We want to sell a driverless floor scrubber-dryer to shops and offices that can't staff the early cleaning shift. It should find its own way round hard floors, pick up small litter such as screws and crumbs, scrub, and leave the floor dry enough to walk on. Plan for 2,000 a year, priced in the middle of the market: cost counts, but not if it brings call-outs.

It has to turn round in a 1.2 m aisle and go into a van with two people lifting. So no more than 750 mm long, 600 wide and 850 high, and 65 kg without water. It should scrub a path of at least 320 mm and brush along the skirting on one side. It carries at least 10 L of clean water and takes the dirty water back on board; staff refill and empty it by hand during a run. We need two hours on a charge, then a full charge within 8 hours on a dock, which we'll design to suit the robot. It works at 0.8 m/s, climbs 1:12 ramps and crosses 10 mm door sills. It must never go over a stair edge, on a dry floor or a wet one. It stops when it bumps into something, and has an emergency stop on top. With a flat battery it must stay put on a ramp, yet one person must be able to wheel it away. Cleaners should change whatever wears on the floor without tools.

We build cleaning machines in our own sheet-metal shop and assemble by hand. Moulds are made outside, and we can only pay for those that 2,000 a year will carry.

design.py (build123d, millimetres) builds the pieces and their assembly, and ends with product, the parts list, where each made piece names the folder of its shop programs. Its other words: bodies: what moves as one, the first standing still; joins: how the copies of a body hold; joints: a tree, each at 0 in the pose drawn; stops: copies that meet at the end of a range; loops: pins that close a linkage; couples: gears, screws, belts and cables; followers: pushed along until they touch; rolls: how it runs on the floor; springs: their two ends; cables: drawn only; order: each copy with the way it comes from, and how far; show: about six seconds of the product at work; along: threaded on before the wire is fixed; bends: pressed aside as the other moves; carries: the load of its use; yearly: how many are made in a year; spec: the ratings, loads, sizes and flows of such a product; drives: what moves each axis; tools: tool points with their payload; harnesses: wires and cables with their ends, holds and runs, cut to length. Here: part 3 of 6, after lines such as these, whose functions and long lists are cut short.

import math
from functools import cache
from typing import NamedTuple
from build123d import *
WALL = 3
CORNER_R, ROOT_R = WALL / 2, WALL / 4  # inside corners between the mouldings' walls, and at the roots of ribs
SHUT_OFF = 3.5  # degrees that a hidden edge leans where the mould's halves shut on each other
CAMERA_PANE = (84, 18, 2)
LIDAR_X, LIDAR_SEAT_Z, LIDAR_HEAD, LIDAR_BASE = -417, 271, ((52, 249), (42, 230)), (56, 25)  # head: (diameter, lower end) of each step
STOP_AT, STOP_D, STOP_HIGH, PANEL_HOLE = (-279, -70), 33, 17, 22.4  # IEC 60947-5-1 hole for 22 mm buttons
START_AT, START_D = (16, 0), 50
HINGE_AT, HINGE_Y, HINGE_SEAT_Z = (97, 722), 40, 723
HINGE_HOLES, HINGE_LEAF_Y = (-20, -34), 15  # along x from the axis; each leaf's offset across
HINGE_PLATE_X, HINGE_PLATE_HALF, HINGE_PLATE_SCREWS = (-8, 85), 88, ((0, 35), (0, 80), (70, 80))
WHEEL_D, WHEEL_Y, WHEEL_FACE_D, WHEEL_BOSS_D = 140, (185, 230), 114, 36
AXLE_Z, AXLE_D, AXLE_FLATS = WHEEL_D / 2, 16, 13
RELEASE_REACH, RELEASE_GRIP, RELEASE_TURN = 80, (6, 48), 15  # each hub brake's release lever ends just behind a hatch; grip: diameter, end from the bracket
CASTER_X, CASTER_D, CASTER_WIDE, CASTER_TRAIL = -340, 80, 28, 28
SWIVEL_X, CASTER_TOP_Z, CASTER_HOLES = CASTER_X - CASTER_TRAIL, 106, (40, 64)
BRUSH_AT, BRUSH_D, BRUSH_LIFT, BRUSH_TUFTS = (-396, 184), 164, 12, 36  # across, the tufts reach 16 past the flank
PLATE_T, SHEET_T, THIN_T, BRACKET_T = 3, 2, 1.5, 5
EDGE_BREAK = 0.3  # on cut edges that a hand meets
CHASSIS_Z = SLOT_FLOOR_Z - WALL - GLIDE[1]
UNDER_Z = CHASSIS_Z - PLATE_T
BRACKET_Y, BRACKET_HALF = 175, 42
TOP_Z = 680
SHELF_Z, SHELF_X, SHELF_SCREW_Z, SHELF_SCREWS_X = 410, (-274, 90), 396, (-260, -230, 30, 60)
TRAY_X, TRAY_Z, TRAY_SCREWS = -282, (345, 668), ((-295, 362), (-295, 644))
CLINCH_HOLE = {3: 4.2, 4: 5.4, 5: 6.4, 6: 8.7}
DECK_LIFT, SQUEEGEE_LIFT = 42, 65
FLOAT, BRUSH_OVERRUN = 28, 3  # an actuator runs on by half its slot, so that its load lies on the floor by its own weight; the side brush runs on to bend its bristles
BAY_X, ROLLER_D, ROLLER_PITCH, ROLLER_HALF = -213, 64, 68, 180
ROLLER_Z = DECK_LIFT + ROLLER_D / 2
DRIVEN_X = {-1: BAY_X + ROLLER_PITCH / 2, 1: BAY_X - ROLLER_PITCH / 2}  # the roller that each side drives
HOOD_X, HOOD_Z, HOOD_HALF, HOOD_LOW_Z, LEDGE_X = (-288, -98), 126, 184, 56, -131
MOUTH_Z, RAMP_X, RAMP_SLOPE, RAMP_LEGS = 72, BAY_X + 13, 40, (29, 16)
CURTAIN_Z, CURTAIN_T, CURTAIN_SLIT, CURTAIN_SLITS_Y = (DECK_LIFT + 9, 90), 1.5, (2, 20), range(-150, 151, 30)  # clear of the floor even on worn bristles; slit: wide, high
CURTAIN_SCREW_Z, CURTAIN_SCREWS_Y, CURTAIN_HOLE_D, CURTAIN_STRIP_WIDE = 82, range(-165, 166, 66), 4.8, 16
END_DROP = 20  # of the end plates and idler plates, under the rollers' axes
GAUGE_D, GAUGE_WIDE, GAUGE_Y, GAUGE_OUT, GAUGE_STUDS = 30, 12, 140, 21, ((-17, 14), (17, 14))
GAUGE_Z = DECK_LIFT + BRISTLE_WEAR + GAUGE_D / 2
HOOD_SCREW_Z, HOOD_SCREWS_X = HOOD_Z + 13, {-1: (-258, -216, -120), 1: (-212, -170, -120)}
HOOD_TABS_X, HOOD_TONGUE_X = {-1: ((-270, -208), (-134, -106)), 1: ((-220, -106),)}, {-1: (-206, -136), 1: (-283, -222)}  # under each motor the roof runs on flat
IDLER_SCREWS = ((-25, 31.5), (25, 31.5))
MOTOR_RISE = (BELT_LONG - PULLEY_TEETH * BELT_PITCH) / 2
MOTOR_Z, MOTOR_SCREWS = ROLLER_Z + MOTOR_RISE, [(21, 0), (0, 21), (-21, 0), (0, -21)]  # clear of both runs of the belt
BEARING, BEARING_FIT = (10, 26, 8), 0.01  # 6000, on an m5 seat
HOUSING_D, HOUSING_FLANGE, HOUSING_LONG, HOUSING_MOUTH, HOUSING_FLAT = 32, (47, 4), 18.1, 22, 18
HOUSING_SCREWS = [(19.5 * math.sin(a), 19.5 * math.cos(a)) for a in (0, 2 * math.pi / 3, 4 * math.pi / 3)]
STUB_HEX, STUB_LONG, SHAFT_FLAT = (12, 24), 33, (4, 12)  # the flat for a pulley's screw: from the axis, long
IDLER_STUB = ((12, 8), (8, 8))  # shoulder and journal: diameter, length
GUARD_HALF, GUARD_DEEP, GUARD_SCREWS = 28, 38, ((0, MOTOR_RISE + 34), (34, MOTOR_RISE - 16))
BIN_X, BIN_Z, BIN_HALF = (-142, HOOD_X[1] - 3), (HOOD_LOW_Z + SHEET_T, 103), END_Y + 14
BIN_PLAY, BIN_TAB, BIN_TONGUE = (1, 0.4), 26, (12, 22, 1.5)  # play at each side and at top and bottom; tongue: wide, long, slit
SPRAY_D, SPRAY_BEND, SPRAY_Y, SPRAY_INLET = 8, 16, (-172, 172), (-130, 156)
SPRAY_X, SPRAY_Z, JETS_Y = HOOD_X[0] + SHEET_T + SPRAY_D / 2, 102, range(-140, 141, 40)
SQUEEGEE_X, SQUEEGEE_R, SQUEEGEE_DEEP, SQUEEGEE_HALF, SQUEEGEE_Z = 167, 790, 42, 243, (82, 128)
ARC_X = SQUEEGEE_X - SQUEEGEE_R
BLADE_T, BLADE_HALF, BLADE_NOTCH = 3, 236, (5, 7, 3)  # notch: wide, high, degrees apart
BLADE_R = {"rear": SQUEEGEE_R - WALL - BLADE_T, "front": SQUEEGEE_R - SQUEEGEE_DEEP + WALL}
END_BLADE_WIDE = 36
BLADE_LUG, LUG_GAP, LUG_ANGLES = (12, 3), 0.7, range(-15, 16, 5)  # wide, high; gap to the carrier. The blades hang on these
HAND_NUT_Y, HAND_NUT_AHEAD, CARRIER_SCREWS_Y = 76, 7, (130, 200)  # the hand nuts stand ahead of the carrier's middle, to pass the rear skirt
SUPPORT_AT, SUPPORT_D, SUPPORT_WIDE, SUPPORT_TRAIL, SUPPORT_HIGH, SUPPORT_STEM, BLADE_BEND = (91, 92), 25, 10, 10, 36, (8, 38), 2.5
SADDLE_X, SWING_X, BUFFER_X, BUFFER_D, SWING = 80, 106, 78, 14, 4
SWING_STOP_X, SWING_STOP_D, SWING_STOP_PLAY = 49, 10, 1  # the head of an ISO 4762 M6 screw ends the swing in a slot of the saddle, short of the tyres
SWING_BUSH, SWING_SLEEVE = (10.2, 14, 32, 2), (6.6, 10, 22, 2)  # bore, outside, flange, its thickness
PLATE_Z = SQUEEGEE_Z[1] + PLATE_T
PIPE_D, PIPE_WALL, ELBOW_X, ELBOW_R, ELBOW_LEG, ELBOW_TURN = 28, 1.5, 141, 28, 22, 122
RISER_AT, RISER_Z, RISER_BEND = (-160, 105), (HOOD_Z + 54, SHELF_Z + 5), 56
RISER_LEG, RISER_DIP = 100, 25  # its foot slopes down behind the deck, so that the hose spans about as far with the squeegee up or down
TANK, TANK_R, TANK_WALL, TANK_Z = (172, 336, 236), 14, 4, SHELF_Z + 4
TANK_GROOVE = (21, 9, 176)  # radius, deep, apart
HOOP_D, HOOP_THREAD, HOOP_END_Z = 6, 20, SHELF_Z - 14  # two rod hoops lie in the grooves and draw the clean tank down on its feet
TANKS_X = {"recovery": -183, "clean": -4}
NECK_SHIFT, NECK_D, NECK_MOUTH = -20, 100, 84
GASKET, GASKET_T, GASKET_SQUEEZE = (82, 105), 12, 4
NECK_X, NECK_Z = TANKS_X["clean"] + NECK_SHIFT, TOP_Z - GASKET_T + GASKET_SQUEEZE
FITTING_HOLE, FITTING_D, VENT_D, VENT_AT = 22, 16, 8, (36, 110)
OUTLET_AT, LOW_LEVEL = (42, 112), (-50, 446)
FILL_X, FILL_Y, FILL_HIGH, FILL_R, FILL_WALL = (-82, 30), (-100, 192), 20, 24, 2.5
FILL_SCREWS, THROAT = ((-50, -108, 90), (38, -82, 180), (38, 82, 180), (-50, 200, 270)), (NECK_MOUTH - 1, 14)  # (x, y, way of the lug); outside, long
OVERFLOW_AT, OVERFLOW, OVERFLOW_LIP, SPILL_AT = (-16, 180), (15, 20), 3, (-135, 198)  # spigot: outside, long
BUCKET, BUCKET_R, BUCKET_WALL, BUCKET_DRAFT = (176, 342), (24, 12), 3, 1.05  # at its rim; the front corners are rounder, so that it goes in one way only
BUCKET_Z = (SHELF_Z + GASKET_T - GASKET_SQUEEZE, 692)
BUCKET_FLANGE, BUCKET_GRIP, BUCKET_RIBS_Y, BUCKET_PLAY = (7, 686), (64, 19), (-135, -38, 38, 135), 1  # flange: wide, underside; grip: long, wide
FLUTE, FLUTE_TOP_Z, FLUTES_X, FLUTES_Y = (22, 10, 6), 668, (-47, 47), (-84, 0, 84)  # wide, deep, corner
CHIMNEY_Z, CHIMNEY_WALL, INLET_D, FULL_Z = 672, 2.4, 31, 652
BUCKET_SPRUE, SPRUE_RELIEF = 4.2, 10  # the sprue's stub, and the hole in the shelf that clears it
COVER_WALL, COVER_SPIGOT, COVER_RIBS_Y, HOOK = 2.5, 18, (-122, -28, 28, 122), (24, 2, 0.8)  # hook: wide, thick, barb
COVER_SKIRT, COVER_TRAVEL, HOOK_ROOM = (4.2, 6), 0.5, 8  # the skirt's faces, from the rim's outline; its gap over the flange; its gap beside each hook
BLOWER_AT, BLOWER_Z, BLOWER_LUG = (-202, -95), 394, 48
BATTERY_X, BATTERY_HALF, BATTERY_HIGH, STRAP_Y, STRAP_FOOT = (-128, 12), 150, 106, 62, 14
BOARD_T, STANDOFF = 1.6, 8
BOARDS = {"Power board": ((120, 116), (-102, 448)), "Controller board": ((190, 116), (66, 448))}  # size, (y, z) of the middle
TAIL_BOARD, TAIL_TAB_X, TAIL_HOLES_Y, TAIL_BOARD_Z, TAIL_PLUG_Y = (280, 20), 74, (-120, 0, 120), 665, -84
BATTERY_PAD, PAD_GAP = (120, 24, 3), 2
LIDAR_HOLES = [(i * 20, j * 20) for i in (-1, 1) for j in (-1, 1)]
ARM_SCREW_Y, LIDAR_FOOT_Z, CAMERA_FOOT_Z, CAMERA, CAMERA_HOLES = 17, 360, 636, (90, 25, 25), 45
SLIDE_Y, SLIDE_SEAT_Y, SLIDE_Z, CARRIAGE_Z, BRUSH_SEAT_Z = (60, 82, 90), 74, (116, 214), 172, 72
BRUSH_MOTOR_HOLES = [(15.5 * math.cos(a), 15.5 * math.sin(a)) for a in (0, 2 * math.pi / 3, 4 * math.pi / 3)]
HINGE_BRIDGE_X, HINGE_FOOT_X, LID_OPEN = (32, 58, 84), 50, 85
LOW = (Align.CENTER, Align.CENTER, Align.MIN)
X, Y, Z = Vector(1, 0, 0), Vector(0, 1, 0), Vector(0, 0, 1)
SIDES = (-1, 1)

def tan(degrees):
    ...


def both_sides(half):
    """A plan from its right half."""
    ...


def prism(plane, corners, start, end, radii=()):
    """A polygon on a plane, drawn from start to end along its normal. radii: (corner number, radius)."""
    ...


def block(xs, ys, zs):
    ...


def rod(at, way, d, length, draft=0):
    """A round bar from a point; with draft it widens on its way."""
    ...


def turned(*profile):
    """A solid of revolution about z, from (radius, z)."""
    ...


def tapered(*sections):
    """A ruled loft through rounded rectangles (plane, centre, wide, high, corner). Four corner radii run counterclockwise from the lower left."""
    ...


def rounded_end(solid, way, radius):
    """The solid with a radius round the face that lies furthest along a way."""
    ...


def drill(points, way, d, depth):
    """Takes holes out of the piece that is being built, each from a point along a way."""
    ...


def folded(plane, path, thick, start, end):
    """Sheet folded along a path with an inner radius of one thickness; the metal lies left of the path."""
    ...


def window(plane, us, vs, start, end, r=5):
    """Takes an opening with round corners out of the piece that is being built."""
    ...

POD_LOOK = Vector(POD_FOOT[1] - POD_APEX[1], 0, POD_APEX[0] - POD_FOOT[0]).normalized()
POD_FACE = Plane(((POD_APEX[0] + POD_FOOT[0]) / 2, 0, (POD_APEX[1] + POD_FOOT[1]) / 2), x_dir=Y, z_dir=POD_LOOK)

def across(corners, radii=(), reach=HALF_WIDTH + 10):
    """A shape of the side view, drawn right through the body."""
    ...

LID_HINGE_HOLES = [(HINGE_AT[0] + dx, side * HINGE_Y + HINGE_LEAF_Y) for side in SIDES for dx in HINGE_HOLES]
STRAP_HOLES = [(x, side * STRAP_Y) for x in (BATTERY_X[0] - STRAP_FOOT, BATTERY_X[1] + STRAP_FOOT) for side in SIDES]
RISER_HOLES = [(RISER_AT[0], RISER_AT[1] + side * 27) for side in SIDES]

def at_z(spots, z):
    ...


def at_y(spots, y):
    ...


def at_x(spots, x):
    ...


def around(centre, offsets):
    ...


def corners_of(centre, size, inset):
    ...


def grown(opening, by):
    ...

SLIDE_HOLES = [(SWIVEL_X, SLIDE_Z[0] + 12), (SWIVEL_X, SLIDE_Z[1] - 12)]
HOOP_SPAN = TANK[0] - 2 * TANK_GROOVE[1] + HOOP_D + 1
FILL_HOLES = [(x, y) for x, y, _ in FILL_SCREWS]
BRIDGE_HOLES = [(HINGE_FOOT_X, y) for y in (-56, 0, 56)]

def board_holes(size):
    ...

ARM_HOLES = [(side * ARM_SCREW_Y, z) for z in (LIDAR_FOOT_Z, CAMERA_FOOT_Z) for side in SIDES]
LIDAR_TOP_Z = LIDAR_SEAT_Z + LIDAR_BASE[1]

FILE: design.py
def make_lidar_arm():
    half = LIDAR_BASE[0] / 2
    with BuildPart() as arm:
        add(folded(Plane.XZ, [(LIDAR_X - half + 2, LIDAR_TOP_Z), (TRAY_X, LIDAR_TOP_Z), (TRAY_X, LIDAR_FOOT_Z + 10)], PLATE_T, -half, half))
        drill(at_z(around((LIDAR_X, 0), LIDAR_HOLES), LIDAR_TOP_Z), Z, 3.4, PLATE_T)
        drill(at_x(ARM_HOLES[:2], TRAY_X), -X, 4.5, PLATE_T)
    return arm.part


POD_INSIDE = POD_FACE.offset(1.4 * WALL * POD_LOOK.X)
CAMERA_BACK = POD_INSIDE.offset(-CAMERA_PANE[2] - 1 - CAMERA[2])
CAMERA_SCREWS = [CAMERA_BACK.origin + Y * (side * CAMERA_HOLES / 2) for side in SIDES]


def make_camera_arm():
    level, up = CAMERA_FOOT_Z + 14, Y.cross(POD_LOOK)
    tip, knee = CAMERA_BACK.origin + up * 7, CAMERA_BACK.origin + up * ((level - CAMERA_BACK.origin.Z) / up.Z)
    with BuildPart() as arm:
        add(folded(Plane.XZ, [(tip.X, tip.Z), (knee.X, level), (TRAY_X - SHEET_T, level), (TRAY_X - SHEET_T, CAMERA_FOOT_Z - 9)], SHEET_T, -30, 30))
        drill(CAMERA_SCREWS, -POD_LOOK, 3.4, SHEET_T)
        drill(at_x(ARM_HOLES[2:], TRAY_X), -X, 4.5, SHEET_T)
    return arm.part


CARRIAGE_HOLES = [(SWIVEL_X, CARRIAGE_Z + dz) for dz in (-10, 10)]


def make_side_brush_arm():
    (x, y), low = BRUSH_AT, BRUSH_SEAT_Z - PLATE_T
    with BuildPart() as arm:
        add(folded(Plane.YZ, [(SLIDE_Y[2], CARRIAGE_Z + 18), (SLIDE_Y[2], low), (y + 22, low)], PLATE_T, x - 22, SWIVEL_X + 15))
        add(across([(x - 23, low + 24), (SWIVEL_X - 15, CARRIAGE_Z - 18), (SWIVEL_X - 15, UNDER_Z), (x - 23, UNDER_Z)]), mode=Mode.SUBTRACT)
        drill([(x, y, low)], Z, 12.4, PLATE_T)
        drill(at_z(around(BRUSH_AT, BRUSH_MOTOR_HOLES), low), Z, 3.4, PLATE_T)
        drill(at_y(CARRIAGE_HOLES, SLIDE_Y[2]), Y, 4.5, PLATE_T)
    return arm.part


BATTERY_Z = CHASSIS_Z + THIN_T


def make_battery_tray():
    half = BATTERY_HALF + 0.5 + THIN_T
    with BuildPart() as tray:
        add(folded(Plane.YZ, [(-half, BATTERY_Z + 22), (-half, CHASSIS_Z), (half, CHASSIS_Z), (half, BATTERY_Z + 22)], THIN_T, *BATTERY_X))
        with BuildSketch(Plane.XY.offset(CHASSIS_Z)), Locations([(sum(BATTERY_X) / 2, side * STRAP_Y) for side in SIDES]):
            RectangleRounded(BATTERY_X[1] - BATTERY_X[0] + 2 * STRAP_FOOT + 18, 26, 4)
        extrude(amount=THIN_T)
        drill(at_z(STRAP_HOLES, CHASSIS_Z), Z, 5.5, THIN_T)
        window(Plane.XY, (BATTERY_X[0] + 28, BATTERY_X[1] - 28), (40 - BATTERY_HALF, BATTERY_HALF - 40), CHASSIS_Z, BATTERY_Z, 12)
    return tray.part


def make_battery_strap():
    half, top = (BATTERY_X[1] - BATTERY_X[0]) / 2, BATTERY_HIGH + PAD_GAP
    with BuildPart() as strap:
        right = [(half + 0.5, top), (half + 0.5, 0), (half + STRAP_FOOT + 9, 0)]
        add(folded(Plane.XZ, [(-x, z) for x, z in right[::-1]] + right, THIN_T, -13, 13))
        drill([(side * (half + STRAP_FOOT), 0, 0) for side in SIDES], Z, 6, THIN_T)
    return strap.part


BRIDGE_HINGE_HOLES = [(HINGE_AT[0] + dx, side * HINGE_Y - HINGE_LEAF_Y) for side in SIDES for dx in HINGE_HOLES]
HINGE_ARM_Z = HINGE_SEAT_Z - 6


def make_hinge_bridge():
    leg, foot, arm = HINGE_BRIDGE_X
    with BuildPart() as bridge:
        add(folded(Plane.XZ, [(arm, HINGE_ARM_Z), (leg, HINGE_ARM_Z), (leg, TOP_Z), (foot, TOP_Z)], PLATE_T, -HINGE_Y - 30, HINGE_Y + 30))
        drill(at_z(BRIDGE_HOLES, TOP_Z), Z, CLINCH_HOLE[5], PLATE_T)
        drill(at_z(BRIDGE_HINGE_HOLES, HINGE_ARM_Z), -Z, 4, PLATE_T)
        for _, y in LID_HINGE_HOLES[::2]:  # room for the heads of the lid leaves' screws
            window(Plane.XY, (HINGE_AT[0] + HINGE_HOLES[1] - 7, arm + 10), (y - 7, y + 7), HINGE_ARM_Z - PLATE_T, HINGE_ARM_Z)
    return bridge.part


def make_hinge_plate():
    """Spreads the hinges' friction torque over six bosses of the lid."""
    (x0, x1), half = HINGE_PLATE_X, HINGE_PLATE_HALF
    with BuildPart() as plate:
        with BuildSketch(), Locations(((x0 + x1) / 2, 0)):
            RectangleRounded(x1 - x0, 2 * half, 12)
        extrude(amount=SHEET_T)
        for d, spots in ((4.8, both_sides(HINGE_PLATE_SCREWS)), (CLINCH_HOLE[4], LID_HINGE_HOLES), (PANEL_HOLE + 4, [START_AT])):
            drill(at_z(spots, 0), Z, d, SHEET_T)
        for _, y in BRIDGE_HINGE_HOLES[::2]:  # room for the fixed leaves' nuts
            window(Plane.XY, (HINGE_AT[0] + HINGE_HOLES[1] - 7, x1 + 10), (y - 7, y + 7), 0, SHEET_T)
    return plate.part


# ================================================================ brush deck
CURTAIN_HOLES = [(y, CURTAIN_SCREW_Z) for y in CURTAIN_SCREWS_Y]
GAUGE_HOLES = [spot for side in SIDES for spot in around((side * GAUGE_Y, GAUGE_Z), GAUGE_STUDS)]


def deck_hood_as_cut():
    (x0, x1), y, lip = HOOD_X, HOOD_HALF, HOOD_SCREW_Z + 7
    with BuildPart() as hood:
        add(folded(Plane.XZ, [(LEDGE_X, HOOD_LOW_Z), (x1, HOOD_LOW_Z), (x1, HOOD_Z), (x0, HOOD_Z), (x0, MOUTH_Z)], SHEET_T, 4.5 - y, y - 4.5))  # the debris tray slides on the ledge
        for side in SIDES:
            add([folded(Plane.YZ, [(side * (y - 10), HOOD_Z - SHEET_T), (side * y, HOOD_Z - SHEET_T), (side * y, lip)][::side], SHEET_T, *span) for span in HOOD_TABS_X[side]])
            add(block(HOOD_TONGUE_X[side], (side * (y - 10), side * (y - 0.5)), (HOOD_Z - SHEET_T, HOOD_Z)))
        add(block((x0, x0 + 14), (-y, SPRAY_Y[0] + 14), (HOOD_Z - 7, HOOD_Z)), mode=Mode.SUBTRACT)  # the spray bar comes in here
        for side in SIDES:
            drill([(x, side * y, HOOD_SCREW_Z) for x in HOOD_SCREWS_X[side]], -side * Y, CLINCH_HOLE[4], SHEET_T)
        drill(at_x(GAUGE_HOLES, x1), -X, 4, SHEET_T)
        drill(at_x(CURTAIN_HOLES, x0), X, CLINCH_HOLE[4], SHEET_T)
    return hood.part


def make_deck_hood():
    with BuildPart() as hood:
        add(deck_hood_as_cut())
        lips = hood.edges().filter_by(Axis.Y)
        chamfer(lips.filter_by_position(Axis.X, LEDGE_X - 0.1, LEDGE_X + 0.1) + lips.filter_by_position(Axis.Z, MOUTH_Z - 0.1, MOUTH_Z + 0.1), EDGE_BREAK)
    return hood.part


def make_throw_ramp():
    (slant, foot), top = RAMP_LEGS, HOOD_Z - SHEET_T
    tip = Vector(RAMP_X, top) - Vector(slant, 0).rotate(Axis.Z, RAMP_SLOPE)
    with BuildPart() as ramp:
        add(folded(Plane.XZ, [(RAMP_X + foot, top), (RAMP_X, top), (tip.X, tip.Y)], SHEET_T, 1 - ROLLER_HALF, ROLLER_HALF - 1))
    return ramp.part


def make_deck_curtain():
    """It lies flat; y is the height over the floor."""
    (low, high), (wide, deep) = CURTAIN_Z, CURTAIN_SLIT
    with BuildPart() as curtain:
        with BuildSketch():
            with Locations((0, (low + high) / 2)):
                Rectangle(2 * ROLLER_HALF, high - low)
            with Locations([(y, low + deep / 2) for y in CURTAIN_SLITS_Y]):
                Rectangle(wide, deep, mode=Mode.SUBTRACT)
            with Locations(CURTAIN_HOLES):
                Circle(CURTAIN_HOLE_D / 2, mode=Mode.SUBTRACT)
        extrude(amount=CURTAIN_T)
    return curtain.part


def curtain_strip_as_cut():
    with BuildPart() as strip:
        with BuildSketch(), Locations((0, CURTAIN_SCREW_Z)):
            RectangleRounded(2 * ROLLER_HALF, CURTAIN_STRIP_WIDE, 3)
        extrude(amount=SHEET_T)
        drill(at_z(CURTAIN_HOLES, 0), Z, CURTAIN_HOLE_D, SHEET_T)
    return strip.part


def make_curtain_strip():
    with BuildPart() as strip:
        add(curtain_strip_as_cut())
        chamfer([edge for face in strip.faces().filter_by(Axis.Z) for edge in face.outer_wire().edges()], EDGE_BREAK)
    return strip.part


def drive_spots(side, offsets, z=ROLLER_Z):
    """(x, z) on an end plate, given as seen from outside about the roller that it drives."""
    return [(DRIVEN_X[side] - side * u, z + v) for u, v in offsets]


def end_plate_nuts(side):
    return drive_spots(side, GUARD_SCREWS) + around((DRIVEN_X[-side], ROLLER_Z), IDLER_SCREWS)


def end_plate(side):
    (x0, x1), x, idle, low, shoulder, top = HOOD_X, DRIVEN_X[side], DRIVEN_X[-side], ROLLER_Z - END_DROP, HOOD_SCREW_Z + 9, MOTOR_Z + 42
    with BuildPart() as plate:
        with BuildSketch() as outline:
            Polygon((x0 - 4, low), (x1 + 5, low), (x1 + 5, shoulder), (x + 41, shoulder), (x + 41, top), (x - 41, top), *([(x - 41, shoulder)] if side < 0 else []), (x0 - 4, shoulder), align=None)
            fillet(outline.vertices(), 4)
            with Locations((idle, ROLLER_Z - 20)):  # the other roller comes out here
                SlotCenterToCenter(40, ROLLER_D + 2, rotation=90, mode=Mode.SUBTRACT)
            with Locations((sum(BIN_X) / 2, sum(BIN_Z) / 2)):
                Rectangle(BIN_X[1] - BIN_X[0] + 2 * BIN_PLAY[0], BIN_Z[1] - BIN_Z[0] + 2 * BIN_PLAY[1], mode=Mode.SUBTRACT)
            holes = ((HOUSING_MOUTH, [(x, ROLLER_Z)]), (3, drive_spots(side, HOUSING_SCREWS)), (CLINCH_HOLE[4], end_plate_nuts(side)),
                     (4.5, [(u, HOOD_SCREW_Z) for u in HOOD_SCREWS_X[side]]))
            for d, spots in holes:
                with Locations(spots):
                    Circle(d / 2, mode=Mode.SUBTRACT)
            for d, spots in ((23, [(x, MOTOR_Z)]), (4.5, drive_spots(side, MOTOR_SCREWS, MOTOR_Z))):  # slots, to tension the belt
                with Locations(spots):
                    SlotCenterToCenter(3, d, rotation=90, mode=Mode.SUBTRACT)
        extrude(amount=PLATE_T)
    return plate.part


def make_left_end_plate():
    return end_plate(-1)


def make_right_end_plate():
    return end_plate(1)


def make_idler_plate():
    half = ROLLER_D / 2 + 3.5
    with BuildPart() as plate:
        add(prism(Plane.XY, [(-half, -END_DROP), (half, -END_DROP), (half, 26), (26, 44), (-26, 44), (-half, 26)], 0, PLATE_T, [(k, 4) for k in range(6)]))
        drill(at_z([(0, 0), *IDLER_SCREWS], 0), Z, 4.3, PLATE_T)
    return plate.part

def make_idler_stub():
    (d0, long0), (d1, long1) = IDLER_STUB
    with BuildPart() as stub:
        add(turned((0, 0), (d0 / 2, 0), (d0 / 2, long0), (d1 / 2 - 0.015, long0), (d1 / 2 - 0.015, long0 + long1 - 0.8), (d1 / 2 - 0.815, long0 + long1), (0, long0 + long1)))
        add(turned((0, 0), (2, 0), (2, 7), (1.65, 7), (1.65, 9.5), (0, 10.5)), mode=Mode.SUBTRACT)
    return stub.part


def make_bearing_housing():
    (flange_d, flange_t), seat, deep = HOUSING_FLANGE, BEARING[1] / 2, 2 * BEARING[2] + 0.1
    with BuildPart() as housing:
        add(turned((seat + 0.5, 0), (flange_d / 2, 0), (flange_d / 2, flange_t), (HOUSING_D / 2, flange_t), (HOUSING_D / 2, HOUSING_LONG - 0.5), (HOUSING_D / 2 - 0.5, HOUSING_LONG),
                   (HOUSING_MOUTH / 2, HOUSING_LONG), (HOUSING_MOUTH / 2, deep), (seat, deep), (seat, 0.5)))
        drill(at_z(HOUSING_SCREWS, 0), Z, 3.4, flange_t)
        add(block((-flange_d, flange_d), (-flange_d, -HOUSING_FLAT), (0, flange_t)), mode=Mode.SUBTRACT)  # flat toward the floor
    return housing.part


def shaft_flat(tip):
    return block((SHAFT_FLAT[0], BEARING[0]), (-BEARING[0], BEARING[0]), (tip - SHAFT_FLAT[1], tip))


def make_stub_shaft():
    """The hexagon drives the roller; its end face bears on the inner bearing."""
    seat, r, long = (BEARING[0] + BEARING_FIT) / 2, BEARING[0] / 2 - 0.015, 2 * BEARING[2] - 0.2
    with BuildPart() as shaft:
        with BuildSketch():
            RegularPolygon(STUB_HEX[0] / 2, 6, major_radius=False)
        extrude(amount=-STUB_HEX[1])
        add(turned((5, -STUB_HEX[1]), (8, -STUB_HEX[1]), (8, 3 - STUB_HEX[1])), mode=Mode.SUBTRACT)
        add(turned((0, 0), (seat, 0), (seat, long), (r, long), (r, STUB_LONG - 0.6), (r - 0.6, STUB_LONG), (0, STUB_LONG)))
        add(shaft_flat(STUB_LONG), mode=Mode.SUBTRACT)
    return shaft.part


def guard_body(inset):
    """Round over the motor's pulley, and flat toward the floor."""
    low, high = -END_DROP - 0.5, MOTOR_RISE + GUARD_HALF
    return tapered(*[(Plane.XY.offset(z), (0, (low + high) / 2), 2 * (GUARD_HALF + more), high - low + 2 * more, (14 + more,) * 2 + (GUARD_HALF - 1 + more,) * 2) for z, more in ((-inset, 0.6 - inset), (GUARD_DEEP - inset, -inset))])


def make_belt_guard():
    with BuildPart() as guard:
        add(guard_body(0))
        with BuildSketch():
            for (u, v), turn in zip(GUARD_SCREWS, (90, 0)):
                with Locations(Location((u, v), turn)), Locations((-5, 0)):
                    RectangleRounded(20, 14, 4)
        extrude(amount=3)
        add(guard_body(2), mode=Mode.SUBTRACT)
        drill(at_z(GUARD_SCREWS, 0), Z, 4.5, 3)
    return guard.part


def bin_body(inset):
    (x0, x1), (low, high) = BIN_X, BIN_Z
    return tapered(*[(Plane.XY.offset(z), ((x0 + x1) / 2, 0), x1 - x0 - 2 * less, 2 * (BIN_HALF - less), 5 - less) for z, less in ((low + inset, inset + 0.8), (high + inset, inset))])


def make_debris_tray():
    (x0, x1), (low, high) = BIN_X, BIN_Z
    with BuildPart() as tray:
        add(bin_body(0))
        add(bin_body(2), mode=Mode.SUBTRACT)
        x, (wide, long, slit) = (x0 + x1) / 2, BIN_TONGUE
        ramp = ((-0.4, 0), (1.2, 1.6), (2.4, 1.6), (4.4, 0))
        for side in SIDES:
            # A spring tongue in the floor clicks in behind each end plate
            root, tip = side * (HOOD_HALF - long), side * (HOOD_HALF - ramp[0][0])
            add(block((x - wide / 2 - slit, x + wide / 2 + slit), (root, tip + side * slit), (low, low + 2)) - block((x - wide / 2, x + wide / 2), (root, tip), (low, low + 2)), mode=Mode.SUBTRACT)
            add(prism(Plane.YZ, [(side * (HOOD_HALF - u), low - v) for u, v in ramp], x - wide / 2, x + wide / 2))
            # A pull tab with a finger hole; its taper leads the tray into the far window
            end = BIN_HALF + BIN_TAB
            add(prism(Plane.XY, [(x + u, side * v) for u, v in ((-15, BIN_HALF - 1.5), (15, BIN_HALF - 1.5), (11, end), (-11, end))], high - 2, high, ((2, 9), (3, 9))))
            drill([(x, side * (BIN_HALF + 12), high)], -Z, 18, 2)
        drill([(LEDGE_X - 4, y, low) for y in range(-140, 141, 20)], Z, 3, 2)
    return tray.part


def bent_tube(points, radius, d, wall=None):
    with BuildPart() as tube:
        with BuildLine() as path:
            FilletPolyline(*points, radius=radius)
        with BuildSketch(Plane(points[0], z_dir=Vector(points[1]) - Vector(points[0]))):
            Circle(d / 2)
            if wall:
                Circle(d / 2 - wall, mode=Mode.SUBTRACT)
        sweep(path=path.line)
    return tube.part


SPRAY_PATH = at_x((SPRAY_INLET, (SPRAY_Y[0], SPRAY_INLET[1]), (SPRAY_Y[0], SPRAY_Z), (SPRAY_Y[1], SPRAY_Z)), SPRAY_X)


def make_spray_bar():
    with BuildPart() as bar:
        add(bent_tube(SPRAY_PATH, SPRAY_BEND, SPRAY_D, 1))
        drill([(SPRAY_X, y, SPRAY_Z) for y in JETS_Y], -Z, 1.2, SPRAY_D)
    return bar.part


# ================================================================ squeegee
def on_arc(radius, y):
    return ARC_X + math.sqrt(radius ** 2 - y ** 2), y


def bow(inset, low, high, draft=0.55):
    """The squeegee's curved bar, inset from its outside at the lower edge and narrowing upward."""
    with BuildPart() as bar:
        for z in (low, high):
            less = inset + (z - SQUEEGEE_Z[0]) * tan(draft)
            half, radii = SQUEEGEE_HALF - less, (SQUEEGEE_R - less, SQUEEGEE_R - SQUEEGEE_DEEP + less)
            with BuildSketch(Plane.XY.offset(z)):
                with BuildLine():
                    for r in radii:
                        ThreePointArc(*[on_arc(r, y) for y in (-half, 0, half)])
                    for y in (-half, half):
                        Line(*[on_arc(r, y) for r in radii])
                make_face()
        loft(ruled=True)
    return bar.part


MID_R = SQUEEGEE_R - SQUEEGEE_DEEP / 2
END_BLADE_X = on_arc(MID_R, BLADE_HALF + BLADE_T)[0]
HAND_NUT_HOLES = both_sides([on_arc(MID_R - HAND_NUT_AHEAD, HAND_NUT_Y)])
CARRIER_HOLES = both_sides([on_arc(MID_R, y) for y in CARRIER_SCREWS_Y])
HOLDER_TOP_Z, HOLDER_WALL, HOLDER_R = SQUEEGEE_Z[1] - WALL, 2.5, 1.2
BLADE_HIGH, BLADE_SLOT_Z = HOLDER_TOP_Z - CORNER_R - SQUEEGEE_LIFT, SQUEEGEE_Z[0] + BLADE_LUG[1] / 2 - SQUEEGEE_LIFT  # the blades end under the carrier's round corners


def bow_hollow(inset, high, radius):
    """The room in a curved bar that is open below, with round corners."""
    with BuildPart() as hollow:
        add(bow(inset, SQUEEGEE_Z[0] - 1, high))
        fillet(hollow.edges().filter_by_position(Axis.Z, SQUEEGEE_Z[0], high + 1), radius)
    return hollow.part


def suction_port():
    window(Plane.XY, (ELBOW_X - 6, ELBOW_X + 14), (-15, 15), HOLDER_TOP_Z - 4, PLATE_Z, 8)


def make_squeegee_carrier():
    low, high = SQUEEGEE_Z
    with BuildPart() as carrier:
        add(bow(0, low, high))
        front = on_arc(SQUEEGEE_R - SQUEEGEE_DEEP, SQUEEGEE_HALF)[0]
        ribs = [((front + dx, side * SQUEEGEE_HALF), 2.2, 5) for side in SIDES for dx in (5, 12)] + [((front - 1, side * (SQUEEGEE_HALF - 3)), 8, 2.4) for side in SIDES]
        ribs += [((SQUEEGEE_X + 0.3, side * 20), 5.4, 2.2) for side in SIDES]
        add([tapered((Plane.XY.offset(low), at, long, wide, 0), (Plane.XY.offset(high - 1), at, long - 0.85, wide - 0.85, 0)) for at, long, wide in ribs])
        add(bow_hollow(WALL, HOLDER_TOP_Z, CORNER_R), mode=Mode.SUBTRACT)
        suction_port()
        drill(at_z(HAND_NUT_HOLES, high), -Z, 5.5, WALL)
        drill(at_z(CARRIER_HOLES, high), -Z, 5.5, WALL)
    return carrier.part


def make_blade_holder():
    """Carries all four blades on its lugs, wedges them against the carrier, and is the suction chamber.."""
    low, inset = SQUEEGEE_Z[0], WALL + BLADE_T - 0.4
    with BuildPart() as holder:
        add(bow(inset, low, HOLDER_TOP_Z))
        with Locations([Pos(ARC_X, 0, low) * Rot(Z=a) * Pos(MID_R, 0) for a in LUG_ANGLES]):
            Box(SQUEEGEE_DEEP - 2 * (WALL + LUG_GAP), *BLADE_LUG, align=LOW)
        add([block((END_BLADE_X - BLADE_LUG[0] / 2, END_BLADE_X + BLADE_LUG[0] / 2), (side * (BLADE_HALF - 4), side * (SQUEEGEE_HALF - WALL - LUG_GAP)), (low, low + BLADE_LUG[1])) for side in SIDES])  # for the end blades
        add(bow_hollow(inset + HOLDER_WALL, HOLDER_TOP_Z - HOLDER_WALL, HOLDER_R), mode=Mode.SUBTRACT)

        add([block((x - 8, x + 4), (y + side * 4.2, y + side * 6), (HOLDER_TOP_Z - HOLDER_WALL - 3, HOLDER_TOP_Z - 1)) & bow(inset + 1, low, HOLDER_TOP_Z) for x, y in HAND_NUT_HOLES + CARRIER_HOLES for side in SIDES])  # keep the bolts from turning
        suction_port()
        drill(at_z(HAND_NUT_HOLES + CARRIER_HOLES, HOLDER_TOP_Z), -Z, 5.5, HOLDER_WALL)
    return holder.part


def blade_angle(which):
    return math.degrees(math.asin(BLADE_HALF / BLADE_R[which]))


NOTCH_ANGLES = [(k + 0.5) * BLADE_NOTCH[2] for k in range(-5, 5)]


def blade(which):
    """Origin at the centre of its arc, on its wiping edge."""
    with BuildPart() as strip:
        with BuildSketch(Plane.XZ.rotated((0, 0, -blade_angle(which)))), Locations((BLADE_R[which], 0)):
            Rectangle(BLADE_T, BLADE_HIGH, align=Align.MIN)
        revolve(axis=Axis.Z, revolution_arc=2 * blade_angle(which))
        with BuildSketch(*[Plane.YZ.rotated((0, 0, a)).offset(BLADE_R[which]) for a in LUG_ANGLES]), Locations((0, BLADE_SLOT_Z)):
            SlotCenterToCenter(*BLADE_LUG)
        extrude(amount=2 * BLADE_T, both=True, mode=Mode.SUBTRACT)
    return strip.part


def make_rear_blade():
    return blade("rear")


def make_front_blade():
    wide, high, _ = BLADE_NOTCH
    with BuildPart() as strip:
        add(blade("front"))
        with Locations([Rot(Z=a) * Pos(BLADE_R["front"], 0) for a in NOTCH_ANGLES]):  # water and air get in here
            Box(4 * BLADE_T, wide, high, align=LOW, mode=Mode.SUBTRACT)
    return strip.part


def make_end_blade():
    """Shuts an end of the suction chamber. It lies flat; x runs up from its wiping edge."""
    with BuildPart() as strip:
        with BuildSketch():
            Rectangle(BLADE_HIGH, END_BLADE_WIDE, align=(Align.MIN, Align.CENTER))
            with Locations((BLADE_SLOT_Z, 0)):
                SlotCenterToCenter(*BLADE_LUG, rotation=90, mode=Mode.SUBTRACT)
        extrude(amount=BLADE_T)
    return strip.part


def make_squeegee_plate():
    nut_x, (x, y) = HAND_NUT_HOLES[0][0], SUPPORT_AT
    plan = both_sides([(SWING_STOP_X - 11, 14), (x + 4, 40), (x - 12, y - 12), (x - 12, y + 12), (nut_x + 11, HAND_NUT_Y + 20), (ELBOW_X + 16.5, 20)])
    with BuildPart() as plate:
        add(prism(Plane.XY, plan, 0, PLATE_T, [(k, 5) for k in range(len(plan))]))
        for d, spots in ((6.6, [(SWING_X, 0), (SWING_STOP_X, 0)]), (6, HAND_NUT_HOLES), (SUPPORT_STEM[0] + 0.4, both_sides([SUPPORT_AT])), (4.3, [(BUFFER_X, 0)]), (PIPE_D - 2 * PIPE_WALL, [(ELBOW_X, 0)])):
            drill(at_z(spots, 0), Z, d, PLATE_T)
    return plate.part


def collar(bore, outside, flange, thick, long):
    return turned((bore / 2, 0), (flange / 2, 0), (flange / 2, thick), (outside / 2, thick), (outside / 2, thick + long - 0.4), (outside / 2 - 0.4, thick + long), (bore / 2, thick + long))


SWING_BUSH_FIT, SLEEVE_LONG = 0.08, SWING_BUSH[3] + PLATE_T + 0.15


def make_swing_bush():
    bore, outside, flange, thick = SWING_BUSH
    return collar(bore, outside + SWING_BUSH_FIT, flange, thick, PLATE_T)


def make_swing_sleeve():
    return collar(*SWING_SLEEVE, SLEEVE_LONG)


# ================================================================ water and air
RISER_WAY = (-X).rotate(Axis.Y, RISER_DIP)  # of the air, into the riser's foot
RISER_PATH = [tuple(Vector(*RISER_AT, RISER_Z[0]) - RISER_WAY * RISER_LEG), *[(*RISER_AT, z) for z in RISER_Z]]
STANDPIPE_LONG = RISER_Z[1] - BLOWER_Z + 6


def make_suction_riser():
    return bent_tube(RISER_PATH, RISER_BEND, PIPE_D, PIPE_WALL)


def make_riser_flange():
    with BuildPart() as flange:
        with BuildSketch():
            RectangleRounded(44, 70, 14)
            Circle(PIPE_D / 2 + 0.1, mode=Mode.SUBTRACT)
            with Locations([(0, y - RISER_AT[1]) for _, y in RISER_HOLES]):
                Circle(2.4, mode=Mode.SUBTRACT)
        extrude(amount=PLATE_T)
    return flange.part


def ring(bore, outside, long):
    with BuildPart() as tube:
        with BuildSketch():
            Circle(outside / 2)
            Circle(bore / 2, mode=Mode.SUBTRACT)
        extrude(amount=long)
    return tube.part


def make_standpipe():
    return ring(PIPE_D - 2 * PIPE_WALL, PIPE_D, STANDPIPE_LONG)


@cache
def tank_body(inset):
    """Origin in the middle of its underside. Two grooves in each broad wall stiffen it."""
    (long, wide, high), (groove_r, groove_deep, groove_pitch) = TANK, TANK_GROOVE
    with BuildPart() as body:
        with BuildSketch(Plane.XY.offset(inset)) as plan:
            Rectangle(long - 2 * inset, wide - 2 * inset)
            with GridLocations(long + 2 * (groove_r - groove_deep), groove_pitch, 2, 2):
                Circle(groove_r + inset, mode=Mode.SUBTRACT)
            fillet([v for v in plan.vertices() if abs(v.X) > long / 2 - inset - 1], TANK_R + 2 - inset)
        extrude(amount=high - 2 * inset)
        fillet(body.faces().filter_by(Plane.XY).edges(), TANK_R - inset)
        with Locations((NECK_SHIFT, 0, high - 10)):
            Cylinder(NECK_D / 2 - inset, NECK_Z - TANK_Z - high + 10 - inset, align=LOW)
        root, rim = body.edges().filter_by(lambda edge: edge.length > NECK_D and edge.geom_type == GeomType.CIRCLE).sort_by(Axis.Z)
        fillet(root, 1.5 + inset)
        fillet(rim, 5 - inset)
    return body.part


# (mouth, way in, diameter) of what is drilled in the clean tank after moulding
TANK_HOLES = [((x - TANKS_X["clean"], y, z), way, d) for x, y, z, way, d in
              ((*OUTLET_AT, 0, Z, FITTING_HOLE), (LOW_LEVEL[0], TANK[1] / 2, LOW_LEVEL[1] - TANK_Z, -Y, FITTING_HOLE), (*VENT_AT, TANK[2], -Z, VENT_D))]


def make_clean_tank():
    with BuildPart() as vessel:
        add(tank_body(0))
        add(tank_body(TANK_WALL), mode=Mode.SUBTRACT)
        drill([(NECK_SHIFT, 0, NECK_Z - TANK_Z)], -Z, NECK_MOUTH, TANK_WALL + 1)
        for at, way, d in TANK_HOLES:
            drill([at], way, d, TANK_WALL + 1)
    return vessel.part


HOOP_TOP_Z, HOOP_BEND = TANK_Z + TANK[2] + HOOP_D / 2, TANK_R + HOOP_D / 2
HOOP_PATH = [(side * HOOP_SPAN / 2, 0, z) for side in SIDES for z in (HOOP_TOP_Z, HOOP_END_Z)[::side]]


def make_tank_hoop():
    return bent_tube(HOOP_PATH, HOOP_BEND, HOOP_D)


def make_tank_gasket():
    return ring(*GASKET, GASKET_T)


def fill_plan(*levels):
    """The fill well's outline, from (z, grown by) to (z, grown by)."""
    size = (FILL_X[1] - FILL_X[0], FILL_Y[1] - FILL_Y[0], FILL_R)
    return tapered(*[(Plane.XY.offset(z), (sum(FILL_X) / 2, sum(FILL_Y) / 2), *grown(size, by)) for z, by in levels])


def fill_spouts(inset):
    """The throat and the overflow's spigot, which narrow downward."""
    return [rod((*at, TOP_Z + FILL_WALL + lip), -Z, d - 2 * inset, FILL_WALL + lip + long, -0.6) for at, (d, long), lip in (((NECK_X, 0), THROAT, 0), (OVERFLOW_AT, OVERFLOW, OVERFLOW_LIP))]


def make_fill_well():
    top = TOP_Z + FILL_HIGH
    with BuildPart() as well:
        add(fill_plan((TOP_Z, 0), (top, -0.25)))
        with BuildSketch(Plane.XY.offset(TOP_Z)):
            for x, y, turn in FILL_SCREWS:
                with Locations(Location((x, y), turn)), Locations((6, 0)):
                    RectangleRounded(26, 14, 5)
        extrude(amount=FILL_WALL)
        add(rounded_end(fill_plan((TOP_Z + FILL_WALL, -FILL_WALL), (top, 0.25 - FILL_WALL)), -Z, FILL_WALL / 2), mode=Mode.SUBTRACT)
        add(fill_spouts(0))
        fillet(well.edges(Select.NEW).group_by(Axis.Z)[0], FILL_WALL / 2)
        add(fill_spouts(2), mode=Mode.SUBTRACT)
        drill(at_z(FILL_HOLES, TOP_Z), Z, 5, FILL_WALL)
    return well.part


def bucket_plan(*levels):
    """The outline of the recovery tank's rim, from (z, grown by) to (z, grown by)."""
    (long, wide), (front, rear) = BUCKET, BUCKET_R
    return tapered(*[(Plane.XY.offset(z), (TANKS_X["recovery"], 0), long + 2 * by, wide + 2 * by, tuple(r + by for r in (front, rear, rear, front))) for z, by in levels])


def chimneys(inset):
    """Dirty water comes up the wider one; the other carries the float valve and leads the air down to the blower."""
    return [rod((*at, CHIMNEY_Z), -Z, d - 2 * inset, CHIMNEY_Z - BUCKET_Z[0], BUCKET_DRAFT) for at, d in ((RISER_AT, INLET_D), (BLOWER_AT, PIPE_D))]


def bucket_body(inset):
    """Flutes in all four walls stiffen it against the vacuum."""
    (low, high), (long, wide), (size, deep, corner) = BUCKET_Z, BUCKET, FLUTE
    out = size / 2 - deep
    spots = [(side * (long / 2 + out), y) for side in SIDES for y in FLUTES_Y] + [(x, side * (wide / 2 + out)) for side in SIDES for x in FLUTES_X]
    levels = [(Plane.XY.offset(z), size + 2 * (inset + (FLUTE_TOP_Z - z) * tan(BUCKET_DRAFT))) for z in (low - 1, FLUTE_TOP_Z + inset)]
    flutes = [tapered(*[(plane, at, span, span, corner + inset) for plane, span in levels]) for at in around((TANKS_X["recovery"], 0), spots)]
    return bucket_plan(*[(z, (z - high) * tan(BUCKET_DRAFT) - inset) for z in (low + inset, high + inset)]) - flutes


def make_recovery_tank():
    x, (low, high), (flange, flange_z) = TANKS_X["recovery"], BUCKET_Z, BUCKET_FLANGE
    with BuildPart() as bucket:
        add(bucket_body(0).split(Plane.XY.offset(flange_z), Keep.BOTTOM))
        add(bucket_plan((flange_z, flange), (flange_z + BUCKET_WALL, flange)))
        add(bucket_plan((flange_z + BUCKET_WALL, 0), (high, -0.2)))  # the bead that bites into the cover's gasket
        with BuildSketch(Plane.XY.offset(flange_z)), Locations((x, 0)):
            RectangleRounded(BUCKET_GRIP[0], BUCKET[1] + 2 * BUCKET_GRIP[1], 8)
        extrude(amount=BUCKET_WALL)
        add(bucket_body(BUCKET_WALL), mode=Mode.SUBTRACT)
        add([tapered(*[(Plane.XY.offset(z), (x, y), BUCKET[0] - 14 + thick, thick, 0) for z, thick in ((SHELF_Z, 1.9), (low, 2.2))]) for y in BUCKET_RIBS_Y])  # it stands on these
        add(rod((x, 0, SHELF_Z), Z, BUCKET_SPRUE, low - SHELF_Z, 1))
        add(chimneys(0))
        add(chimneys(CHIMNEY_WALL), mode=Mode.SUBTRACT)
    return bucket.part


COVER_Z = BUCKET_Z[1] + GASKET_T - GASKET_SQUEEZE
COVER_GASKET = (-BUCKET_WALL - 1.2, 4)  # its edges, from the rim's outline
HOOK_X = BUCKET[0] / 2 + BUCKET_FLANGE[0] + 0.3


def on_both_walls(solid):
    """A feature of the recovery tank's rear wall, drawn about the tank's middle, and its twin on the front wall."""
    return [Pos(TANKS_X["recovery"], 0) * Rot(Z=turn) * solid for turn in (0, 180)]


def hook_wide(z):
    """A hook narrows toward its tip."""
    return HOOK[0] - 2 * (COVER_Z - z) * tan(SHUT_OFF)


def hook_windows():
    """The openings over the barbs, through which the mould forms them."""
    return on_both_walls(tapered(*[(Plane.XY.offset(z), (HOOK_X - deep / 2, 0), deep, HOOK[0] - 6 + more, 0) for z, deep, more in ((BUCKET_FLANGE[1] - 1.5, 2, 0), (COVER_Z + COVER_WALL + 1, 3.1, 2.2))]))


def cover_skirt():
    """Walls in the gasket, and lands on the tank's flange when the vacuum draws the cover down"""
    (inner, outer), foot = COVER_SKIRT, BUCKET_FLANGE[1] + BUCKET_WALL + COVER_TRAVEL
    wall = bucket_plan((foot, outer - 0.2), (COVER_Z, outer)) - bucket_plan((foot, inner + 0.2), (COVER_Z, inner))
    return wall - on_both_walls(tapered(*[(Plane.XY.offset(z), (HOOK_X, 0), 2 * BUCKET_FLANGE[0], HOOK[0] + 2 * HOOK_ROOM + more, 0) for z, more in ((foot, 0.4), (COVER_Z, 0))]))


def make_tank_cover():
    """Clips on the recovery tank; a finger pulls each hook off the flange. Its spigot and ribs hold the rim against the vacuum, and baffle the spray."""
    x, top, low, (wide, thick, barb), catch_z = TANKS_X["recovery"], COVER_Z + COVER_WALL, COVER_Z - COVER_SPIGOT, HOOK, BUCKET_FLANGE[1]
    inside, reach = -BUCKET_WALL - 0.8, barb + 0.3
    with BuildPart() as cover:
        add(bucket_plan((COVER_Z, BUCKET_FLANGE[0]), (top, BUCKET_FLANGE[0])))
        add(bucket_plan((low, inside - 0.25), (COVER_Z, inside)) - bucket_plan((low, inside - 1.65), (COVER_Z, inside - 1.9)))
        add(cover_skirt())
        add([tapered(*[(Plane.XY.offset(z), (x, y), BUCKET[0] + 2 * inside - 2, rib, 0) for z, rib in ((low, 1.4), (COVER_Z, 1.8))]) for y in COVER_RIBS_Y])
        add(on_both_walls(block((HOOK_X - 5, HOOK_X + thick), (-wide / 2, wide / 2), (COVER_Z, top))))
        add(on_both_walls(tapered(*[(Plane.XY.offset(z), (HOOK_X + (thick + more) / 2, 0), thick + more, hook_wide(z), 0) for z, more in ((catch_z - 4, 0.2), (COVER_Z, 0))])))
        add(hook_windows(), mode=Mode.SUBTRACT)
        add(on_both_walls(prism(Plane.XZ, [(HOOK_X, catch_z), (HOOK_X - reach, catch_z), (HOOK_X - reach, catch_z - 1.5), (HOOK_X, catch_z - 4)], 4 - wide / 2, wide / 2 - 4)))
        with BuildSketch(Plane.XY.offset(top)), Locations((x, 0)):  # grip
            Rectangle(2.2, 120)
        extrude(amount=12, taper=1.5)
    return cover.part


def make_cover_gasket():
    with BuildPart() as gasket:
        for by, mode in zip(COVER_GASKET[::-1], (Mode.ADD, Mode.SUBTRACT)):
            add(bucket_plan((0, by), (GASKET_T, by)), mode=mode)
    return gasket.part


CONTACT = (24, 1.5, 16)  # head, its height, length of the M8 stud


def make_charging_contact():
    d, high, long = CONTACT
    return turned((0, -long), (3.2, -long), (4, 0.8 - long), (4, -2.5), (3, -2.5), (3, 0), (d / 2, 0), (d / 2, high), (0, high))


def board(size, holes):
    with BuildPart() as card:
        with BuildSketch():
            Rectangle(*size)
            with Locations(holes):
                Circle(1.6, mode=Mode.SUBTRACT)
        extrude(amount=BOARD_T)
    return card.part


def make_power_board():
    return board(BOARDS["Power board"][0], board_holes(BOARDS["Power board"][0]))


def make_controller_board():
    return board(BOARDS["Controller board"][0], board_holes(BOARDS["Controller board"][0]))


def make_tail_light_board():
    return board(TAIL_BOARD, [(y, 0) for y in TAIL_HOLES_Y])


# ================================================================ standard parts and bought units
HEADS = {"ISO4762": {3: (5.5, 3, 2.5), 4: (7, 4, 3), 5: (8.5, 5, 4), 6: (10, 6, 5)}, "ISO7380": {3: (5.7, 1.65, 2), 4: (7.6, 2.2, 2.5), 5: (9.5, 2.75, 3), 6: (10.5, 3.3, 4)}}


def hexagon(across_flats, low, high):
    with BuildPart() as solid:
        with BuildSketch(Plane.XY.offset(low)):
            RegularPolygon(across_flats / 2, 6, major_radius=False)
        extrude(amount=high - low)
    return solid.part


def unit(*solids, holes=()):
    """A bought unit's outside, from plain solids."""
    with BuildPart() as whole:
        for solid in solids:
            add(solid)
        if holes:
            add(list(holes), mode=Mode.SUBTRACT)
    return whole.part


@cache
def standard(name):
    """A screw, stud or nut of the catalogue, by its name."""
    kind, size = name.split()[:2]
    d, *rest = [float(v) for v in size.lstrip("M").split("x")]
    shank = [(0, -rest[0]), (0.38 * d, -rest[0]), (d / 2, 0.12 * d - rest[0]), (d / 2, 0)] if rest else []
    if kind in HEADS:
        head, high, key = HEADS[kind][d]
        crown = [(head / 2, 0.9 * high), (0.45 * head, high)] if kind == "ISO4762" else [(head / 2, 0.15 * high), (0.42 * head, 0.55 * high), (0.24 * head, high)]
        return unit(turned(*shank, (head / 2, 0), *crown, (0, high)), holes=[hexagon(key, 0.45 * high, high)])
    if kind == "TAPPING":
        screw = turned((0, -rest[0]), (0.1 * d, -rest[0]), (d / 2, 0.8 * d - rest[0]), (d / 2, 0), (0.95 * d, 0), (0.95 * d, 0.48 * d), (0.62 * d, 0.83 * d), (0, 0.83 * d))
        return unit(screw, holes=[block((-a, a), (-b, b), (0.4 * d, d)) for a, b in ((0.45 * d, 0.1 * d), (0.1 * d, 0.45 * d))])
    if kind == "ISO4026":
        return unit(turned(*shank, (0, 0)), holes=[hexagon(d / 2, -d / 2, 0)])
    if kind == "ISO4017":
        return unit(turned(*shank, (0, 0)), hexagon(8, 0, 3.5))
    if kind == "DIN464":
        return turned(*shank, (4, 0), (4, 6), (7, 6), (7, 9.5), (0, 9.5))
    if kind == "STANDOFF":
        return ring(d, CLINCH_HOLE[d], rest[0])
    if kind == "STUD":
        return unit(rod((0, 0, 0), Z, d, rest[0]))
    if kind == "CLINCH":
        body, high = {4: (7.9, 2), 5: (8.7, 2), 6: (11, 4)}[d]
        return turned((d / 2, -0.9), (CLINCH_HOLE[d] / 2, -0.9), (CLINCH_HOLE[d] / 2, 0), (body / 2, 0), (body / 2, high), (d / 2, high))
    if kind == "DIN466":
        return turned((d / 2, 0), (d, 0), (d, 1.3 * d), (2 * d, 1.3 * d), (2 * d, 2.3 * d), (d / 2, 2.3 * d))
    if kind == "ISO10511":
        flats, shoulder, high = {3: (5.5, 2.4, 4), 4: (7, 3.2, 5), 6: (10, 5.2, 7)}[d]
        return unit(hexagon(flats, 0, shoulder), turned((0, shoulder), (0.47 * flats, shoulder), (0.4 * flats, high), (0, high)), holes=[rod((0, 0, 0), Z, d, high)])
    flats, high = {8: (13, 4), 16: (24, 8)}[d]
    return unit(hexagon(flats, 0, high), holes=[rod((0, 0, 0), Z, d, high)])


# Hub motor: z points outward from the bracket's outer face
HUB = [y - BRACKET_Y for y in WHEEL_Y]
AXLE_LONG = 17


def make_hub_stator():
    shaft = rod((0, 0, 0), -Z, AXLE_D, AXLE_LONG) & block((-AXLE_FLATS / 2, AXLE_FLATS / 2), (-10, 10), (-AXLE_LONG, 0))
    return unit(shaft, turned((0, 0), (12, 0), (12, 2.9), (10, 2.9), (10, 6.1), (12, 6.1), (12, HUB[0] + 8), (46, HUB[0] + 8), (46, HUB[1] - 9), (0, HUB[1] - 9)))


def make_brake_lever():
    """Turned into its detent, it lifts the brake on ball ramps and opens the brake's monitor switch: the robot can be pushed without power, and will not drive."""
    d, end = RELEASE_GRIP
    arm = prism(Plane.XY, both_sides([(0, 9), (-RELEASE_REACH - 4, 4)]), 3, 6, ((0, 3), (3, 3)))
    return unit(rod((0, 0, 3), Z, 32, 3), arm, rod((-RELEASE_REACH, 0, 3), Z, d, end - 3), holes=[rod((0, 0, 3), Z, 20.1, 3)])


def make_hub_rotor():
    (z0, z1), r, boss = HUB, WHEEL_FACE_D / 2, WHEEL_BOSS_D / 2
    return turned((12.05, z0 + 1), (r, z0 + 1), (r, z1 - 1), (r - 1, z1), (boss + 1.5, z1), (boss + 1.5, z1 - 1.5), (boss, z1 - 1.5), (boss, z1 + 1), (boss - 1, z1 + 2), (0, z1 + 2),
                  (0, z1 - 8.5), (46.5, z1 - 8.5), (46.5, z0 + 7.5), (12.05, z0 + 7.5))


def tyre(bore, outside, low, high, shoulder):
    with BuildPart() as tread:
        add(ring(bore, outside, high - low).moved(Location((0, 0, low))))
        fillet(tread.edges().filter_by(GeomType.CIRCLE).group_by(SortBy.RADIUS)[-1], shoulder)
    return tread.part


def make_tyre():
    return tyre(WHEEL_FACE_D, WHEEL_D, *HUB, 6)


def make_caster_plate():
    plate = prism(Plane.XY, [(-29, -42), (29, -42), (29, 42), (-29, 42)], -4, 0, [(k, 7) for k in range(4)])
    return unit(plate, turned((0, -4), (26, -4), (26, -10), (8, -10), (8, -16.1), (14, -16.1), (14, -19), (0, -19)), holes=[rod(at, -Z, 6.6, 4) for at in at_z(corners_of((0, 0), CASTER_HOLES, 0), 0)])


def make_caster_fork():
    axle, y = (CASTER_TRAIL, CASTER_D / 2 - CASTER_TOP_Z), CASTER_WIDE / 2 + 1
    leg = [(-18, -12), (19, -12), (axle[0] + 11, axle[1] - 9), (axle[0] - 8, axle[1] - 9)]
    return unit(turned((8.05, -10.05), (26, -10.05), (26, -16.05), (8.05, -16.05)), *[prism(Plane.XZ, leg, a, a + 2.5, ((2, 6), (3, 6))) for a in (y, -y - 2.5)], rod((axle[0], -y, axle[1]), Y, 10, 2 * y))


def make_caster_wheel():
    half = CASTER_WIDE / 2
    return unit(tyre(54, CASTER_D, -half, half, 5), turned((5.05, -half - 0.8), (10, -half - 0.8), (10, 4 - half), (27, 4 - half), (27, half - 4), (10, half - 4), (10, half + 0.8), (5.05, half + 0.8)))


def make_brush_slide():
    (y0, y1, _), (low, high), track = SLIDE_Y, SLIDE_Z, (CARRIAGE_Z - 18 - BRUSH_LIFT - BRUSH_OVERRUN, CARRIAGE_Z + 18)
    return unit(block((SWIVEL_X - 15, SWIVEL_X + 15), (y0, y1), (low, high)),
                holes=[block((SWIVEL_X - 8.05, SWIVEL_X + 8.05), (y1 - 10.05, y1 - 3.95), track), block((SWIVEL_X - 4.05, SWIVEL_X + 4.05), (y1 - 5, y1), track),
                       *[rod(at, Y, 4.5, 30) for at in at_y(SLIDE_HOLES, y0)], *[rod(at, Y, 8, 30) for at in at_y(SLIDE_HOLES, SLIDE_SEAT_Y)]])


def make_brush_carriage():
    (_, y1, y2), zs = SLIDE_Y, (CARRIAGE_Z - 18, CARRIAGE_Z + 18)
    return unit(*[block((SWIVEL_X - half, SWIVEL_X + half), ys, zs) for half, ys in ((15, (y1 + 0.1, y2)), (4, (y1 - 5, y2)), (8, (y1 - 10, y1 - 4)))], holes=[rod(at, -Y, 4, 7) for at in at_y(CARRIAGE_HOLES, y2)])


def make_side_brush_motor():
    return unit(turned((4.05, -2.5), (6, -2.5), (6, 0), (18.5, 0), (18.5, 28), (17.5, 28), (17.5, 82), (0, 82), (0, 15), (4.05, 15)), holes=[rod(at, Z, 3, 7) for at in at_z(BRUSH_MOTOR_HOLES, 0)])


BRUSH_SHAFT = 22


def flatted(play):
    return rod((0, 0, 15 - play), -Z, 8 + 2 * play, BRUSH_SHAFT + 15 - play) - block((3 + play, 5), (-5, 5), (-BRUSH_SHAFT, -7))


def brush_clip(bore, long):
    """The clip in the side brush's hub, or the shaft's groove for it."""
    return ring(bore, 9, long).moved(Location((0, 0, 2.8 - BRUSH_SHAFT - long / 2)))


def make_side_brush_shaft():
    return unit(flatted(0), holes=[brush_clip(7, 1.4)])


def make_side_brush():
    """Origin on the motor's face."""
    low, tuft = BRUSH_LIFT - BRUSH_SEAT_Z, 4.6
    way = Edge.make_three_point_arc((31, 0, -27), (58, 0, -42), (BRUSH_D / 2 - 1.6, 0, low + 1.7))
    bristles = Solid.sweep(Face(Wire.make_circle(tuft / 2, Plane(way @ 0, z_dir=way % 0))), Wire([way]))
    tufts = [bristles.rotate(Axis.Z, 360 * k / BRUSH_TUFTS) for k in range(BRUSH_TUFTS)]
    hub = turned((0, -8), (14, -8), (35, -20), (37, -24), (34, -31.5), (14, -31.5), (10, -BRUSH_SHAFT - 3), (0, -BRUSH_SHAFT - 3))
    return unit(hub, tufts, holes=[flatted(0.05) - brush_clip(7.4, 1)])
